# Modular welding table, 16 mm hole system

**Who and why**
- Small and mid-size welding shops that build the same frames and brackets again and again. They need a flat steel table on which stops and clamps return to the same place.

**Fits with**
- Tables already in use: 2000 x 1000 mm, work face 750 mm high. Tables stand edge to edge and the hole grid must run on across the joint.
- Customers' accessories: holes 16 +0.2/0 mm at 50 mm pitch. Locking bolts grip 22 mm in all, including a 12 mm fixture base, and need a clear 30 mm circle behind the hole.
- Holes on all four sides too, in at least two rows.
- M8 floor anchors.

**Targets**
- 2000 kg evenly spread, or 1000 kg over one leg, at 1.5 against yield.
- Sag at rated load: 2 mm at most.
- Flatness unloaded: 0.5 mm in any metre.
- 500 N side push at the top: 2 mm of sway at most.
- When anchored, holds 1000 kg spread evenly along a line 250 mm beyond a long edge.
- Stands level on a concrete floor that falls 30 mm from the highest foot to the lowest; one person levels it with hand tools.
- Clear space below for a welding set: 1500 mm wide, 550 mm high.
- Mass: 320 kg at most.
- Strips down for delivery to pieces no thicker than 200 mm.

**Environment**
- Indoors, with spatter, grinding dust and knocks. The welding return lead clamps to the table.

**Business**
- 300 a year. Middle of the market: cost matters, but accuracy sells it.
- We are a general steel fabricator with machining, cutting, forming, welding and painting. Foundries, platers, heat treaters, steel stockholders and fastener suppliers are within reach.

---

## What the loads ask

Two tonnes evenly spread is 19.6 kN. Shared by four legs, that is 4.9 kN each, so the 1000 kg leg case governs the legs. With a quarter of the table's own weight, one leg must take about 10.5 kN.

A 500 N push puts 125 N on each of four feet. With the feet wound out, the lever to the leg's upper joint is about 0.68 m, which gives 85 Nm per leg.

## The accessories fix the top

The locking bolts grip 22 mm and the fixture base takes 12, so the top and sides must be 10 mm thick. A thicker slab without ribs is ruled out at once.

A 10 mm top held only at its edges fails on stiffness. Taken as a strip across the 980 mm between the sides, it sags nearly 7 mm at rated load, even before the holes are counted. It needs support underneath.

A frame of square tube is the usual answer, but it would cover holes. With 50 mm pitch and 30 mm kept clear behind each hole, only 20 mm is free between rows. Plates on edge fit: 8 mm of rib and a 4 mm bead on each side make 16 mm. Four cross ribs stand 400 mm apart and two long ribs 300 mm apart, all midway between hole rows.

A lower skin would make a stiffer box. Even 3 mm of steel adds 47 kg and takes the table to 327 kg, over the limit, and it shuts off the backs of the holes.

## Sides that work as beams

Two rows at 50 mm pitch, with 25 mm above and below, give aprons 100 mm high. Folding them down from the top would save seams. But a 10 mm plate bent to an inside radius of its own thickness has a 20 mm outside radius, and the countersinks of the outer holes begin 15.5 mm from the edge. So the aprons are separate plates, welded on square.

The legs stand 905 mm from the middle. Bending at mid-length is 9810 N x (905 - 500) mm = 3.97 kNm. If the two long aprons carried all of it, cut through their holes, they would see 159 MPa. S355 yields at 355, so the factor is 2.2 before the top and ribs help.

Each cross rib takes up to 3.9 kN. Its weakest place is the notch where it crosses a long rib, with 49.5 mm of depth left. There the stress is 133 MPa, again without help from the top.

## Holes cut after the heat

Welding this much plate pulls it out of shape, so holes finished beforehand would not keep their places. The plates are laser cut with 2 mm of stock on the work faces, welded and stress relieved. Then the faces, the lower edges and all 1040 holes are machined in one frame of reference. It is a long step, but it gives the accuracy that customers pay for.

Each hole has a 1.5 mm countersink in front and 0.5 mm behind, where a locking bolt's balls seat. The outer rows lie 25 mm from the table's edge, so the 50 mm pitch runs on between neighbours. Top and aprons are oiled, not painted, because the return lead clamps to them.

## Legs without stretchers

Stretchers would stop sway but fill the space below. An 80 x 80 x 4 mm tube in S235 makes them unnecessary: 125 N on a 670 mm cantilever bends it about 0.05 mm.

The legs must come off for delivery. A 10 mm mounting plate is welded into each corner, flush with the aprons' lower edges. It can't be thicker: the lower apron holes are 25 mm above that edge and need 15 mm clear. Its weld grooves are on the underside, so no bead stands behind those holes. A web ties one of its two inner sides to the top.

Four M10 screws on a 100 mm square hold each leg's head plate. Sway loads each screw with about 425 N (85 Nm / 0.1 m / 2). Tightened to 45 Nm, it clamps with some 22 kN.

## Feet for a sloping floor

The feet are 810 mm apart across the table, so a 30 mm fall is a slope of 2.1 degrees. A rigid disc would stand on its rim. The hexagon of an M24 stem therefore has a ball face that turns in a seat in a 115 mm disc, rated for 2.5 degrees each way.

The stem screws through a tapped 10 mm bottom plate and a nut welded above it. The plate's own thread can carry the whole load, so the leg doesn't hang on the nut's weld. Wound out by 40 mm, the stem still fills the nut. A lock nut under the plate takes the play out of the thread.

With nothing to stop it, the stem would leave the leg at 74 mm and drop a loaded corner. So a 32 mm disc, 8 mm thick, is bolted to the stem's tip and meets the foot nut at 42.5 mm, with 19 mm of the nut still filled. It goes in through a 34 mm hole in the head plate. Winding the foot hard against this stop tends to loosen the M10 bolt, so the bolt is tightened to 45 Nm with threadlocker.

With 1000 kg spread along its line outside the long edge, the far feet lift with about 1.4 kN each, so the disc must hold its stem. A washer riveted under the disc does that. The disc has three 10 mm holes for the M8 anchors.

## Making and buying

At 300 tables a year, laser, saw, lathe and machining centre do the work without dies or moulds. Screws, nuts and washers are bought to standard. Head plates, bottom plates and stop discs are laser cut, and tubes are sawn from stock. Stems are turned from 36 mm hexagon bar, so the spanner flats come with the bar.

## Order of assembly

1. Lay the top face down, stand the long ribs on it and mesh the cross ribs over them.
2. Add end aprons, long aprons, and mounting plates with their webs. Tack, then stitch weld from the middle outward, with stitches placed clear of the holes.
3. Stress relieve, machine, inspect and oil.
4. Weld each foot nut to its bottom plate while it sits on a screw through both, so that the two threads run as one. Then weld the legs together and powder coat them with their threads masked.
5. Rivet each stem into its disc, run on the lock nut and screw the foot into its leg. Bolt on the stop disc through the head plate, then screw the legs to the top.
6. Turn the table over, level it and lock the feet.

## Check against the brief

- **Top and height:** met; 2000 x 1000 mm, set to 750 mm.
- **Hole system:** met except for the clear circle; 16 +0.2/0 at 50 mm pitch, 10 mm plate, two rows on each side. The clear 30 mm circle isn't shown yet: the outer holes stand just 15 mm from the aprons' inner faces, and the lower apron holes at the corners just 15 mm from the mounting plates, so those faces need a one-sided tolerance that welding can hold.
- **2000 kg at 1.5:** met by calculation; 159 MPa is the highest of the beam stresses, or 181 with the table's own 280 kg, a factor of 2.0.
- **1000 kg over one leg:** met by calculation for the leg and its mount; the top under a small footprint is to be tested. If one apron's seam took all 10.5 kN, 45 mm from the tube, the mounting plate would see 177 MPa, a factor of 2.0.
- **Sag, 2 mm:** to be tested. Top, long aprons and long ribs as one beam (about 11 million mm⁴) sag some 0.6 mm, with holes and notches ignored.
- **Flatness:** met on the drawing; each face is held flat within 0.2 mm and own weight adds about 0.1 mm, against 0.5 mm in any metre. To be inspected on each table.
- **Sway, 2 mm:** to be tested; tube bending is small, but joints add to it.
- **Overhung load:** to be tested. The end aprons alone would see 135 MPa (9810 N x 345 mm over both), and the foot washer should hold about 5 kN. Hung in line with one pair of legs, the same load would put 14.7 kN on the nearer leg, more than it is sized for, so the instructions must forbid it.
- **Floor fall, 30 mm:** met; 40 mm outward with the nut full.
- **Hand levelling:** to be tested; about 20 Nm is expected at rated load.
- **Space below:** met; 1670 mm between head plates, and 611 mm high even with the feet fully in, for 1500 x 550 mm.
- **Mass:** met; 280 kg of the 320 allowed.
- **Delivery thickness:** met; the top is 110 mm and the legs are 140 mm, both under 200.
- **Spatter, dust and knocks:** to be tested; the work faces are bare and part of each foot's thread is exposed.
- **Cost:** not costed; 300 tables a year mean 312,000 machined holes, whose hours and price must be worked out before release.

Some weak spots remain. The apron rows lie 35 and 85 mm under the work face, which must still be checked against customers' side blocks. Locking bolts made for 12 mm tables won't fit. With no stretchers, the leg screws need checking after each move, and the bare top needs oil. To change a foot, its leg must come off the table first.

design.py (build123d, millimetres) builds the pieces and their assembly, and ends with product, the parts list, where each made piece names the folder of its shop programs. Its other words: bodies: what moves as one, the first standing still; joins: how the copies of a body hold; joints: a tree, each at 0 in the pose drawn; after: joints that move first; holds_by: the pair that keeps a setting, or hand, or load; stops: copies that meet at the end of a range; order: each copy with the way it comes from, and how far; show: about six seconds of the product at work; carries: the load of its use; yearly: how many are made in a year; spec: the ratings, loads, sizes and flows of such a product; tolerances: datums, sizes and fits that matter, by piece.

FILE: design.py
"""Modular welding table, 2000 x 1000, with the 16 mm hole system."""
from math import radians, sqrt, tan

from build123d import *


# Top and aprons
LENGTH, WIDTH, HEIGHT = 2000, 1000, 750
PLATE = 10
APRON_H = 100
BORE, PITCH = 16, 50  # the holes of weld table 16
SINK_D = 19  # 1.5 x 45 degrees
BACK_SINK_D = 17  # seats the balls of a locking bolt
EDGE_BREAK = 1
BACK_ROOM = 30  # free behind an apron hole, for a locking bolt's balls or an M16 nut
COLUMNS, ROWS, APRON_ROWS = LENGTH // PITCH, WIDTH // PITCH, APRON_H // PITCH
INNER_L, INNER_W = LENGTH - 2 * PLATE, WIDTH - 2 * PLATE

# Ribs, midway between the rows of holes
RIB_T = 8
CROSS_RIBS, CROSS_RIB_PITCH = 4, 400
LONG_RIBS, LONG_RIB_PITCH = 2, 300
NOTCH_PLAY = 1  # takes plate at its thickest
RIB_CLIP = 10  # clears the bead between top and apron

# Leg mounts
LEG_INSET = 95
MOUNT = 160
MOUNT_T = (PITCH - BACK_ROOM) // 2  # flush with the aprons' lower edge
MOUNT_CLIP = 8  # clears the bead between the aprons
MOUNT_BEVEL = 6  # weld groove along each apron
WEB_W, WEB_H = 60, APRON_H - MOUNT_T
WEB_INSET = 3 * PITCH
BOLT_D, BOLT_PITCH, BOLT_L = 10, 1.5, 20  # ISO 4017 M10, class 8.8, its tip flush
BOLT_AF, BOLT_HEAD_H = 16, 6.4
BOLT_SQUARE, BOLT_HOLE = 100, 11
WASHER_BORE, WASHER_D, WASHER_T = 10.5, 20, 2  # ISO 7089 M10

# Legs
HEAD, HEAD_R, HEAD_T = 140, 10, 8
VENT_D = 34  # also lets the stop disc through
BOTTOM_T = 10
SEAM = 2  # weld groove round the bottom plate
MOUTH_D = 25
TUBE, TUBE_R, TUBE_L = 80, 6, 557  # EN 10210 hollow section
TUBE_WALL = 4
NUT_H = 21.5  # ISO 4032 M24

# Feet
STEM_D, STEM_PITCH = 24, 3  # ISO metric M24
STEM_L, STEM_CHAMFER = 115, 2  # still fills the nut when wound out by 40
RELIEF_D, RELIEF_W = 20, 6  # thread relief
HEX_AF, HEX_H = 36, 14  # ISO 272, for a 36 mm spanner
HEX_FACE_D, HEX_BEVEL = 34, 30
DISC_D, DISC_T = 115, 10
ANCHORS, ANCHOR_D, ANCHOR_CIRCLE = 3, 10, 90  # ISO 273 coarse clearance for M8 floor anchors
LOCK_NUT_H = 12  # ISO 4035 M24
STOP_D, STOP_BOLT_L, STOP_TAP = 32, 25, 20  # outward stop: a disc of rib plate, bolted to the stem's tip with an M10

# Swivel: the hexagon's ball face turns in a greased seat in the disc, and a washer riveted on from below ties the two
BALL_R, SEAT_D = 30, 32
NECK_D, NECK_L = 18, 5
KEEPER_BORE, KEEPER_D, KEEPER_T = 15, 28, 2.5  # ISO 7089 M14; holds 5 kN of uplift on an anchored disc
TAIL_D, CUP_D, RIVET_H = KEEPER_BORE - 0.1, 10, 1.5  # the cupped tail is spread to the neck's diameter
SIDE_PLAY, END_PLAY = 2, 1  # round and over the keeper
EYE_D, RECESS_D, LIP_T = NECK_D + 2 * SIDE_PLAY, KEEPER_D + 2 * SIDE_PLAY, NECK_L - END_PLAY
BALL_Z = sqrt(BALL_R**2 - (SEAT_D / 2)**2)  # the ball's centre over the disc
SWIVEL = 2.5  # degrees each way, of the 3.5 that the keeper leaves

# Places
UNDER_Z = HEIGHT - PLATE
APRON_Z = UNDER_Z - APRON_H / 2
MOUNT_Z = UNDER_Z - WEB_H - MOUNT_T
HEAD_Z = MOUNT_Z - HEAD_T
TUBE_Z = HEAD_Z - TUBE_L
LEG_Z = TUBE_Z - BOTTOM_T
FOOT_IN = LEG_Z - LOCK_NUT_H - HEX_H - DISC_T  # until the hexagon meets the lock nut
TIP_Z = DISC_T + HEX_H + STEM_L
FOOT_OUT = TIP_Z - TUBE_Z - NUT_H  # until the stop disc meets the foot nut
LEG_X, LEG_Y = LENGTH / 2 - LEG_INSET, WIDTH / 2 - LEG_INSET
MOUNT_REACH = LEG_INSET - PLATE  # from the leg's axis to the aprons
CORNERS = [(1, 1), (-1, 1), (-1, -1), (1, -1)]
LEGS = [(sx * LEG_X, sy * LEG_Y) for sx, sy in CORNERS]
BOLTS = [(sx * BOLT_SQUARE / 2, sy * BOLT_SQUARE / 2) for sx, sy in CORNERS]


def grid_hole():
    """A hole of a plate that lies on z = 0, countersunk on both sides."""
    front, back = (SINK_D - BORE) / 2, (BACK_SINK_D - BORE) / 2
    with BuildPart() as hole:
        with BuildSketch(Plane.XZ):
            Polygon((0, 0), (BACK_SINK_D / 2, 0), (BORE / 2, back), (BORE / 2, PLATE - front), (SINK_D / 2, PLATE), (0, PLATE),
                    align=None)
        revolve(axis=Axis.Z)
    return hole.part


def make_top_plate():
    hole = grid_hole()
    with BuildPart() as top:
        with BuildSketch():
            Rectangle(LENGTH, WIDTH)
        extrude(amount=PLATE)
        chamfer(top.edges().group_by(Axis.Z)[-1], EDGE_BREAK)
        with BuildSketch() as corners:
            Rectangle(LENGTH, WIDTH)
            chamfer(corners.vertices(), EDGE_BREAK)
        extrude(amount=PLATE, mode=Mode.INTERSECT)
        with GridLocations(PITCH, PITCH, COLUMNS, ROWS):
            add(hole, mode=Mode.SUBTRACT)
    return top.part


def apron(length, columns, open_ends):
    """Inner face on z = 0; the edge at +y meets the top."""
    hole = grid_hole()
    with BuildPart() as plate:
        with BuildSketch():
            Rectangle(length, APRON_H)
        extrude(amount=PLATE)
        rim = plate.edges().group_by(Axis.Z)[-1]
        chamfer(rim.sort_by(Axis.Y)[:3 if open_ends else 1], EDGE_BREAK)
        with GridLocations(PITCH, PITCH, columns, APRON_ROWS):
            add(hole, mode=Mode.SUBTRACT)
    return plate.part


def make_long_apron():
    return apron(LENGTH, COLUMNS, open_ends=True)


def make_end_apron():
    return apron(INNER_W, ROWS, open_ends=False)


def rib(length, notches, notch_pitch, side):
    """The edge at +y meets the top; half-depth notches open toward y = side, and locate by their -x flank."""
    with BuildPart() as plate:
        with BuildSketch() as outline:
            Rectangle(length, APRON_H)
            chamfer(outline.vertices().group_by(Axis.Y)[-1], RIB_CLIP)
            with Locations((NOTCH_PLAY / 2, side * APRON_H / 2)), GridLocations(notch_pitch, 0, notches, 1):
                Rectangle(RIB_T + NOTCH_PLAY, APRON_H + NOTCH_PLAY, mode=Mode.SUBTRACT)
        extrude(amount=RIB_T / 2, both=True)
    return plate.part


def make_long_rib():
    return rib(INNER_L, CROSS_RIBS, CROSS_RIB_PITCH, side=-1)


def make_cross_rib():
    return rib(INNER_W, LONG_RIBS, LONG_RIB_PITCH, side=1)


def make_corner_web():
    with BuildPart() as web:
        with BuildSketch():
            Rectangle(WEB_W, WEB_H)
        extrude(amount=RIB_T / 2, both=True)
    return web.part


def mount_outline():
    """Origin on the leg's axis; the edges at +x and +y meet the aprons."""
    with BuildSketch() as outline:
        with Locations((MOUNT_REACH, MOUNT_REACH)):
            Rectangle(MOUNT, MOUNT, align=Align.MAX)
        chamfer(outline.vertices().group_by(Axis.X)[-1].sort_by(Axis.Y)[-1], MOUNT_CLIP)
    return outline.sketch


def make_mounting_plate():
    outline = mount_outline()
    with BuildPart() as plate:
        with BuildSketch(), Locations((MOUNT_REACH, MOUNT_REACH)):
            Rectangle(MOUNT, MOUNT, align=Align.MAX)
        extrude(amount=MOUNT_T)
        rim = plate.edges().group_by(Axis.Z)[0]
        chamfer([rim.sort_by(Axis.X)[-1], rim.sort_by(Axis.Y)[-1]], MOUNT_BEVEL)
        extrude(outline, MOUNT_T, mode=Mode.INTERSECT)
        with Locations(*BOLTS):
            Hole(BOLT_D / 2)  # tapped M10
    return plate.part


def make_head_plate():
    with BuildPart() as plate:
        with BuildSketch():
            RectangleRounded(HEAD, HEAD, HEAD_R)
        extrude(amount=HEAD_T)
        Hole(VENT_D / 2)
        with Locations(*BOLTS):
            Hole(BOLT_HOLE / 2)
    return plate.part


def make_leg_tube():
    with BuildPart() as tube:
        with BuildSketch():
            RectangleRounded(TUBE, TUBE, TUBE_R)
            offset(amount=-TUBE_WALL, mode=Mode.SUBTRACT)
        extrude(amount=TUBE_L)
    return tube.part


def make_bottom_plate():
    with BuildPart() as plate:
        with BuildSketch():
            RectangleRounded(TUBE, TUBE, TUBE_R)
        extrude(amount=BOTTOM_T)
        chamfer(plate.edges().group_by(Axis.Z)[-1], SEAM)
        with Locations(plate.faces().sort_by(Axis.Z)[0]):
            CounterSinkHole(STEM_D / 2, MOUTH_D / 2, counter_sink_angle=90)  # tapped M24
    return plate.part


def ball_z(d):
    """The height of the swivel's ball face over the disc at diameter d."""
    return BALL_Z - sqrt(BALL_R**2 - (d / 2)**2)


def tail_length(rivet_d):
    """From the neck's shoulder to the end of a tail that is spread to rivet_d."""
    return KEEPER_T + RIVET_H * (NECK_D**2 - CUP_D**2) / (rivet_d**2 - CUP_D**2)


def make_foot_stem(rivet_d=NECK_D):
    """The top of the disc is z = 0; before riveting, rivet_d is the tail's own diameter."""
    # The tip's tapped hole keeps the lathe's centre at its mouth, which is left undrawn
    with BuildPart() as stem:
        with BuildSketch():
            RegularPolygon(HEX_AF / 2, 6, major_radius=False)
        extrude(amount=HEX_H, both=True)
        Cone(HEX_FACE_D / 2 + 2 * HEX_H / tan(radians(HEX_BEVEL)), HEX_FACE_D / 2, 2 * HEX_H, mode=Mode.INTERSECT)
        with Locations((0, 0, BALL_Z)):
            Sphere(BALL_R, mode=Mode.INTERSECT)
        with BuildSketch(Plane.XY.offset(HEX_H)):
            Circle(RELIEF_D / 2)
        extrude(amount=RELIEF_W)
        with BuildSketch(Plane.XY.offset(HEX_H + RELIEF_W)):
            Circle(STEM_D / 2)
        extrude(amount=STEM_L - RELIEF_W)
        chamfer(stem.edges().sort_by(Axis.Z)[-1], STEM_CHAMFER)
        with BuildSketch(Plane.XY.offset(HEX_H + STEM_L)):
            Circle(BOLT_D / 2)
        extrude(amount=-STOP_TAP, mode=Mode.SUBTRACT)  # tapped M10
        with BuildSketch():
            Circle(NECK_D / 2)
        extrude(amount=-NECK_L)
        with BuildSketch(Plane.XY.offset(-NECK_L)):
            Circle(TAIL_D / 2)
        extrude(amount=-KEEPER_T)
        with BuildSketch(Plane.XY.offset(-NECK_L - KEEPER_T)):
            Circle(rivet_d / 2)
            Circle(CUP_D / 2, mode=Mode.SUBTRACT)
        extrude(amount=KEEPER_T - tail_length(rivet_d))
    return stem.part


def make_foot_disc():
    with BuildPart() as disc:
        with BuildSketch():
            Circle(DISC_D / 2)
        extrude(amount=DISC_T)
        Hole(EYE_D / 2)
        with Locations((0, 0, DISC_T + BALL_Z)):
            Sphere(BALL_R, mode=Mode.SUBTRACT)
        with BuildSketch():
            Circle(RECESS_D / 2)
        extrude(amount=DISC_T - LIP_T, mode=Mode.SUBTRACT)
        with PolarLocations(ANCHOR_CIRCLE / 2, ANCHORS):
            Hole(ANCHOR_D / 2)
    return disc.part


def stem_nut(height):
    with BuildPart() as nut:
        with BuildSketch():
            RegularPolygon(HEX_AF / 2, 6, major_radius=False)
        extrude(amount=height)
        Hole(STEM_D / 2)
    return nut.part


def make_foot_nut():
    return stem_nut(NUT_H)


def make_lock_nut():
    return stem_nut(LOCK_NUT_H)


def hex_bolt(length):
    with BuildPart() as bolt:
        with BuildSketch():
            RegularPolygon(BOLT_AF / 2, 6, major_radius=False)
        extrude(amount=BOLT_HEAD_H)
        with BuildSketch():
            Circle(BOLT_D / 2)
        extrude(amount=-length)
    return bolt.part


def make_leg_bolt():
    return hex_bolt(BOLT_L)


def make_stop_bolt():
    return hex_bolt(STOP_BOLT_L)


def plain_washer(bore, d, thickness):
    with BuildPart() as washer:
        with BuildSketch():
            Circle(d / 2)
        extrude(amount=thickness)
        Hole(bore / 2)
    return washer.part


def make_washer():
    return plain_washer(WASHER_BORE, WASHER_D, WASHER_T)


def make_keeper_washer():
    return plain_washer(KEEPER_BORE, KEEPER_D, KEEPER_T)


def make_stop_disc():
    return plain_washer(WASHER_BORE, STOP_D, RIB_T)


if __name__ == "__main__":
    top_plate, long_apron, end_apron = make_top_plate(), make_long_apron(), make_end_apron()
    long_rib, cross_rib, corner_web = make_long_rib(), make_cross_rib(), make_corner_web()
    mounting_plate, head_plate, leg_tube = make_mounting_plate(), make_head_plate(), make_leg_tube()
    bottom_plate, foot_nut = make_bottom_plate(), make_foot_nut()
    foot_stem, foot_disc = make_foot_stem(), make_foot_disc()
    stop_disc, stop_bolt = make_stop_disc(), make_stop_bolt()
    lock_nut, leg_bolt, washer, keeper = make_lock_nut(), make_leg_bolt(), make_washer(), make_keeper_washer()
    along, across = Location(Plane.XZ), Location(Plane.YZ)
    webs = [(sx * (LENGTH / 2 - WEB_INSET), sy * LEG_Y) for sx, sy in CORNERS]
    bolts = [(x + u, y + v) for x, y in LEGS for u, v in BOLTS]
    assembly = Compound(children=[
        Location((0, 0, UNDER_Z)) * top_plate,  # Top plate-1
        *[Rot(Z=a) * Pos(0, -INNER_W / 2, APRON_Z) * along * long_apron for a in (180, 0)],  # Long apron
        *[Rot(Z=a) * Pos(INNER_L / 2, 0, APRON_Z) * across * end_apron for a in (0, 180)],  # End apron
        *[at * Pos(Z=APRON_Z) * along * long_rib for at in GridLocations(0, LONG_RIB_PITCH, 1, LONG_RIBS)],  # Long rib
        *[at * Pos(Z=APRON_Z) * across * cross_rib for at in GridLocations(CROSS_RIB_PITCH, 0, CROSS_RIBS, 1)],  # Cross rib
        *[Pos(x, y, UNDER_Z - WEB_H / 2) * across * corner_web for x, y in webs],  # Corner web
        *[Pos(x, y, MOUNT_Z) * Rot(Z=90 * k) * mounting_plate for k, (x, y) in enumerate(LEGS)],  # Mounting plate
        *[Pos(x, y, HEAD_Z) * head_plate for x, y in LEGS],  # Head plate
        *[Pos(x, y, TUBE_Z) * leg_tube for x, y in LEGS],  # Leg tube
        *[Pos(x, y, LEG_Z) * bottom_plate for x, y in LEGS],  # Bottom plate
        *[Pos(x, y, TUBE_Z) * foot_nut for x, y in LEGS],  # Foot nut
        *[Pos(x, y, DISC_T) * Rot(Z=90) * foot_stem for x, y in LEGS],  # Foot stem
        *[Pos(x, y, DISC_T - NECK_L - KEEPER_T) * keeper for x, y in LEGS],  # Keeper washer
        *[Pos(x, y, 0) * Rot(Z=90) * foot_disc for x, y in LEGS],  # Foot disc
        *[Pos(x, y, LEG_Z - LOCK_NUT_H) * lock_nut for x, y in LEGS],  # Lock nut
        *[Pos(x, y, TIP_Z) * stop_disc for x, y in LEGS],  # Stop disc
        *[Pos(x, y, TIP_Z + RIB_T) * stop_bolt for x, y in LEGS],  # Stop bolt
        *[Pos(x, y, HEAD_Z - WASHER_T) * washer for x, y in bolts],  # Washer
        *[Pos(x, y, HEAD_Z - WASHER_T) * Rot(X=180) * leg_bolt for x, y in bolts],  # Leg bolt
    ])

S355, S235 = "structural steel S355", "mild steel S235"
OILED, PHOSPHATED, COATED = "#707070 steel", "#4b5054 steel", "#4b5054 paint"
ABOVE, BELOW = [0, 0, 1], [0, 0, -1]
RATED_N, LEG_N, PUSH_N = 19620, 9810, 500  # 2000 kg evenly spread, 1000 kg over one leg, a push from the side
TURN = 360 / STEM_PITCH  # degrees of a foot for each mm
EACH_LEG = range(1, len(LEGS) + 1)
FACE, HOLE, LOWER_EDGE = [0, 0, PLATE], [PITCH / 2, PITCH / 2, PLATE / 2], [0, -APRON_H / 2, PLATE / 2]


def copies(name, count):
    return [f"{name}-{n + 1}" for n in range(count)]


def made(name, material, finish, **more):
    return {name: {"folder": name.lower().replace(" ", "_"), "material": material, "finish": finish, **more}}


def thread(male, d, pitch, z0, z1, x=0, y=0):
    return {"male": male, "d": d, "pitch": pitch, "from": [x, y, z0], "to": [x, y, z1]}


def welds(these, those):
    return [[a, b, "weld"] for a in these for b in those]


def corner_welds(n):
    sx, sy = CORNERS[n - 1]
    aprons = [long_aprons[sy < 0], end_aprons[sx < 0]]
    return (welds([f"Mounting plate-{n}"], aprons)
            + welds([f"Corner web-{n}"], ["Top plate-1", f"Mounting plate-{n}"])
            + welds([f"Leg tube-{n}"], [f"Head plate-{n}", f"Bottom plate-{n}"])
            + welds([f"Foot nut-{n}"], [f"Bottom plate-{n}"]))


def put(names, way, travel):
    return {"put": names, "from": way, "travel": travel}


def mount_steps(n):
    return [{"group": f"mount {n}", "steps": [{"put": [f"Mounting plate-{n}"]}, put([f"Corner web-{n}"], ABOVE, 20)]},
            put([f"@mount {n}"], BELOW, 120)]


def leg_steps(n):
    """The leg's four pieces are listed one by one, but meet the foot as one welded and coated leg; the stop goes in last."""
    return [{"group": f"leg {n}", "steps": [{"put": [f"Foot stem-{n}"]}, put([f"Foot disc-{n}"], BELOW, 20),
                                            put([f"Keeper washer-{n}"], BELOW, 20), put([f"Lock nut-{n}"], ABOVE, 100),
                                            put([f"Bottom plate-{n}"], ABOVE, 90), put([f"Foot nut-{n}"], ABOVE, 90),
                                            put([f"Leg tube-{n}"], ABOVE, 90), put([f"Head plate-{n}"], ABOVE, 20),
                                            put([f"Stop disc-{n}"], ABOVE, 520), put([f"Stop bolt-{n}"], ABOVE, 540)]},
            put([f"@leg {n}"], BELOW, 40)]


def grid_tolerances(*datums):
    """Each clamping face lies within 0.1 of its true plane, so it is flat and square within 0.2."""
    return {"general": "ISO 2768-mH", "datums": datums,
            "features": [{"at": FACE, "place": 0.1, "ra": 3.2}, {"at": HOLE, "size": [0, 0.2], "position": 0.2}]}


long_aprons, end_aprons = copies("Long apron", 2), copies("End apron", 2)
long_ribs, cross_ribs = copies("Long rib", LONG_RIBS), copies("Cross rib", CROSS_RIBS)

product = {
    "name": "Modular welding table, 16 mm holes",
    "yearly": 300,
    "pieces": {
        **made("Top plate", S355, OILED),
        **made("Long apron", S355, OILED),
        **made("End apron", S355, OILED),
        **made("Long rib", S355, OILED),
        **made("Cross rib", S355, OILED),
        **made("Corner web", S355, OILED),
        **made("Mounting plate", S355, OILED, threads=[thread(False, BOLT_D, BOLT_PITCH, 0, MOUNT_T, *at) for at in BOLTS]),
        **made("Head plate", S355, COATED),
        **made("Leg tube", S235, COATED),
        **made("Bottom plate", S355, COATED, threads=[thread(False, STEM_D, STEM_PITCH, 0, BOTTOM_T)]),
        **made("Foot stem", S355, PHOSPHATED, set=True, threads=[
            thread(True, STEM_D, STEM_PITCH, HEX_H + RELIEF_W, HEX_H + STEM_L),
            thread(False, BOLT_D, BOLT_PITCH, HEX_H + STEM_L - STOP_TAP, HEX_H + STEM_L)]),
        **made("Foot disc", S355, COATED),
        **made("Stop disc", S355, OILED),
        # Unplated; welded while it sits on a screw through the tapped bottom plate, so that the two threads run as one
        "Foot nut": {"bought": f"ISO4032 M{STEM_D}", "finish": "plain steel"},
        "Lock nut": {"bought": f"ISO4035 M{STEM_D}", "finish": "blackened steel"},
        "Keeper washer": {"bought": "ISO7089 M14"},
        "Washer": {"bought": f"ISO7089 M{BOLT_D}"},
        "Leg bolt": {"bought": f"ISO4017 M{BOLT_D}x{BOLT_L}"},
        "Stop bolt": {"bought": f"ISO4017 M{BOLT_D}x{STOP_BOLT_L}"},
    },
    "bodies": {
        "table": ["Top plate-1"],
        **{f"foot {n}": [f"Foot stem-{n}", f"Keeper washer-{n}", f"Stop disc-{n}", f"Stop bolt-{n}"] for n in EACH_LEG},
        **{f"pad {n}": [f"Foot disc-{n}"] for n in EACH_LEG},
        **{f"lock nut {n}": [f"Lock nut-{n}"] for n in EACH_LEG},
    },
    # MIG: 4 mm fillets, stitched from inside under the top; the mounting plates' grooves filled from below;
    # all round on the legs and foot nuts
    "joins": [
        *welds(["Top plate-1"], long_aprons + end_aprons + long_ribs + cross_ribs),
        *welds(long_aprons + long_ribs, end_aprons + cross_ribs),
        *[weld for n in EACH_LEG for weld in corner_welds(n)],
        *[[f"Foot stem-{n}", f"Keeper washer-{n}", "stake"] for n in EACH_LEG],
    ],
    "joints": [
        # On a foot that is wound out, the nut runs as much further up the stem to reach the leg
        *[{"name": f"lock {n}", "type": "screw", "on": f"foot {n}", "moves": f"lock nut {n}", "at": [x, y, LEG_Z],
           "axis": BELOW, "pitch": STEM_PITCH, "range": [0, FOOT_IN * TURN]} for n, (x, y) in enumerate(LEGS, 1)],
        # Rated from 10 in to 40 out, just short of the outward stop; the pad stays on the floor and the table moves
        *[{"name": f"level {n}", "type": "screw", "on": "table", "moves": f"foot {n}", "at": [x, y, TUBE_Z],
           "axis": BELOW, "pitch": STEM_PITCH, "range": [-FOOT_IN * TURN, FOOT_OUT * TURN],
           "after": {f"lock {n}": FOOT_IN * TURN},
           "holds_by": [f"Lock nut-{n}", f"Bottom plate-{n}"]} for n, (x, y) in enumerate(LEGS, 1)],
        # A pad follows a sloping floor at any height; on a level floor it is wound up first
        *[{"name": f"swivel {n}", "type": "ball", "on": f"foot {n}", "moves": f"pad {n}",
           "at": [x, y, DISC_T + BALL_Z], "axis": BELOW, "range": [-SWIVEL, SWIVEL],
           "after": {f"lock {n}": FOOT_IN * TURN, f"level {n}": -FOOT_IN * TURN}} for n, (x, y) in enumerate(LEGS, 1)],
    ],
    "stops": [stop for n in EACH_LEG for stop in (
        {"joint": f"lock {n}", "at": 0, "between": [f"Lock nut-{n}", f"Bottom plate-{n}"]},
        {"joint": f"lock {n}", "at": FOOT_IN * TURN, "between": [f"Lock nut-{n}", f"Foot stem-{n}"]},
        {"joint": f"level {n}", "at": -FOOT_IN * TURN, "between": [f"Lock nut-{n}", f"Bottom plate-{n}"]},
        {"joint": f"level {n}", "at": FOOT_OUT * TURN, "between": [f"Stop disc-{n}", f"Foot nut-{n}"]})],
    # Built face down and turned over last; bolts, lock nuts and stems are screwed along their moves
    "order": [
        {"put": ["Top plate-1"]},
        put(long_ribs, BELOW, 20),
        put(cross_ribs, BELOW, 120),
        *[put([name], [side, 0, 0], 40) for name, side in zip(end_aprons, (1, -1))],
        *[put([name], [0, side, 0], 40) for name, side in zip(long_aprons, (1, -1))],
        *[step for n in EACH_LEG for step in mount_steps(n)],
        *[step for n in EACH_LEG for step in leg_steps(n)],
        put(copies("Washer", len(LEGS) * len(BOLTS)), BELOW, 40),
        put(copies("Leg bolt", len(LEGS) * len(BOLTS)), BELOW, 40),
    ],
    "show": [
        {"move": {"lock 3": FOOT_IN * TURN}, "seconds": 1.5},
        {"move": {"level 3": -FOOT_IN * TURN}, "seconds": 1.5},
        {"move": {"level 3": 0}, "seconds": 1.5},
        {"move": {"lock 3": 0}, "seconds": 1.5},
    ],
    "carries": [{"on": ["Top plate-1"], "newtons": RATED_N}],
    # The welded top stands on its milled lower edges while all five faces and their holes are cut and inspected from one zero
    "tolerances": {
        "Top plate": grid_tolerances(FACE, [0, WIDTH / 2, PLATE / 2], [LENGTH / 2, 0, PLATE / 2]),
        "Long apron": grid_tolerances(LOWER_EDGE, FACE, [LENGTH / 2, 0, PLATE / 2]),
        "End apron": grid_tolerances(LOWER_EDGE, FACE, [(WIDTH - PITCH) / 2, PITCH / 2, PLATE / 2]),
    },
    "spec": {
        "size": [LENGTH, WIDTH, HEIGHT],
        "grams": 280000,
        "mates": [[name, "weld table 16"] for name in ["Top plate-1", *long_aprons, *end_aprons]],
        "loads": [{"on": "Top plate-1", "newtons": LEG_N, "way": BELOW, "at": [LEG_X, LEG_Y, HEIGHT]},
                  {"on": "Long apron-2", "newtons": PUSH_N, "way": [0, 1, 0]}],
    },
}
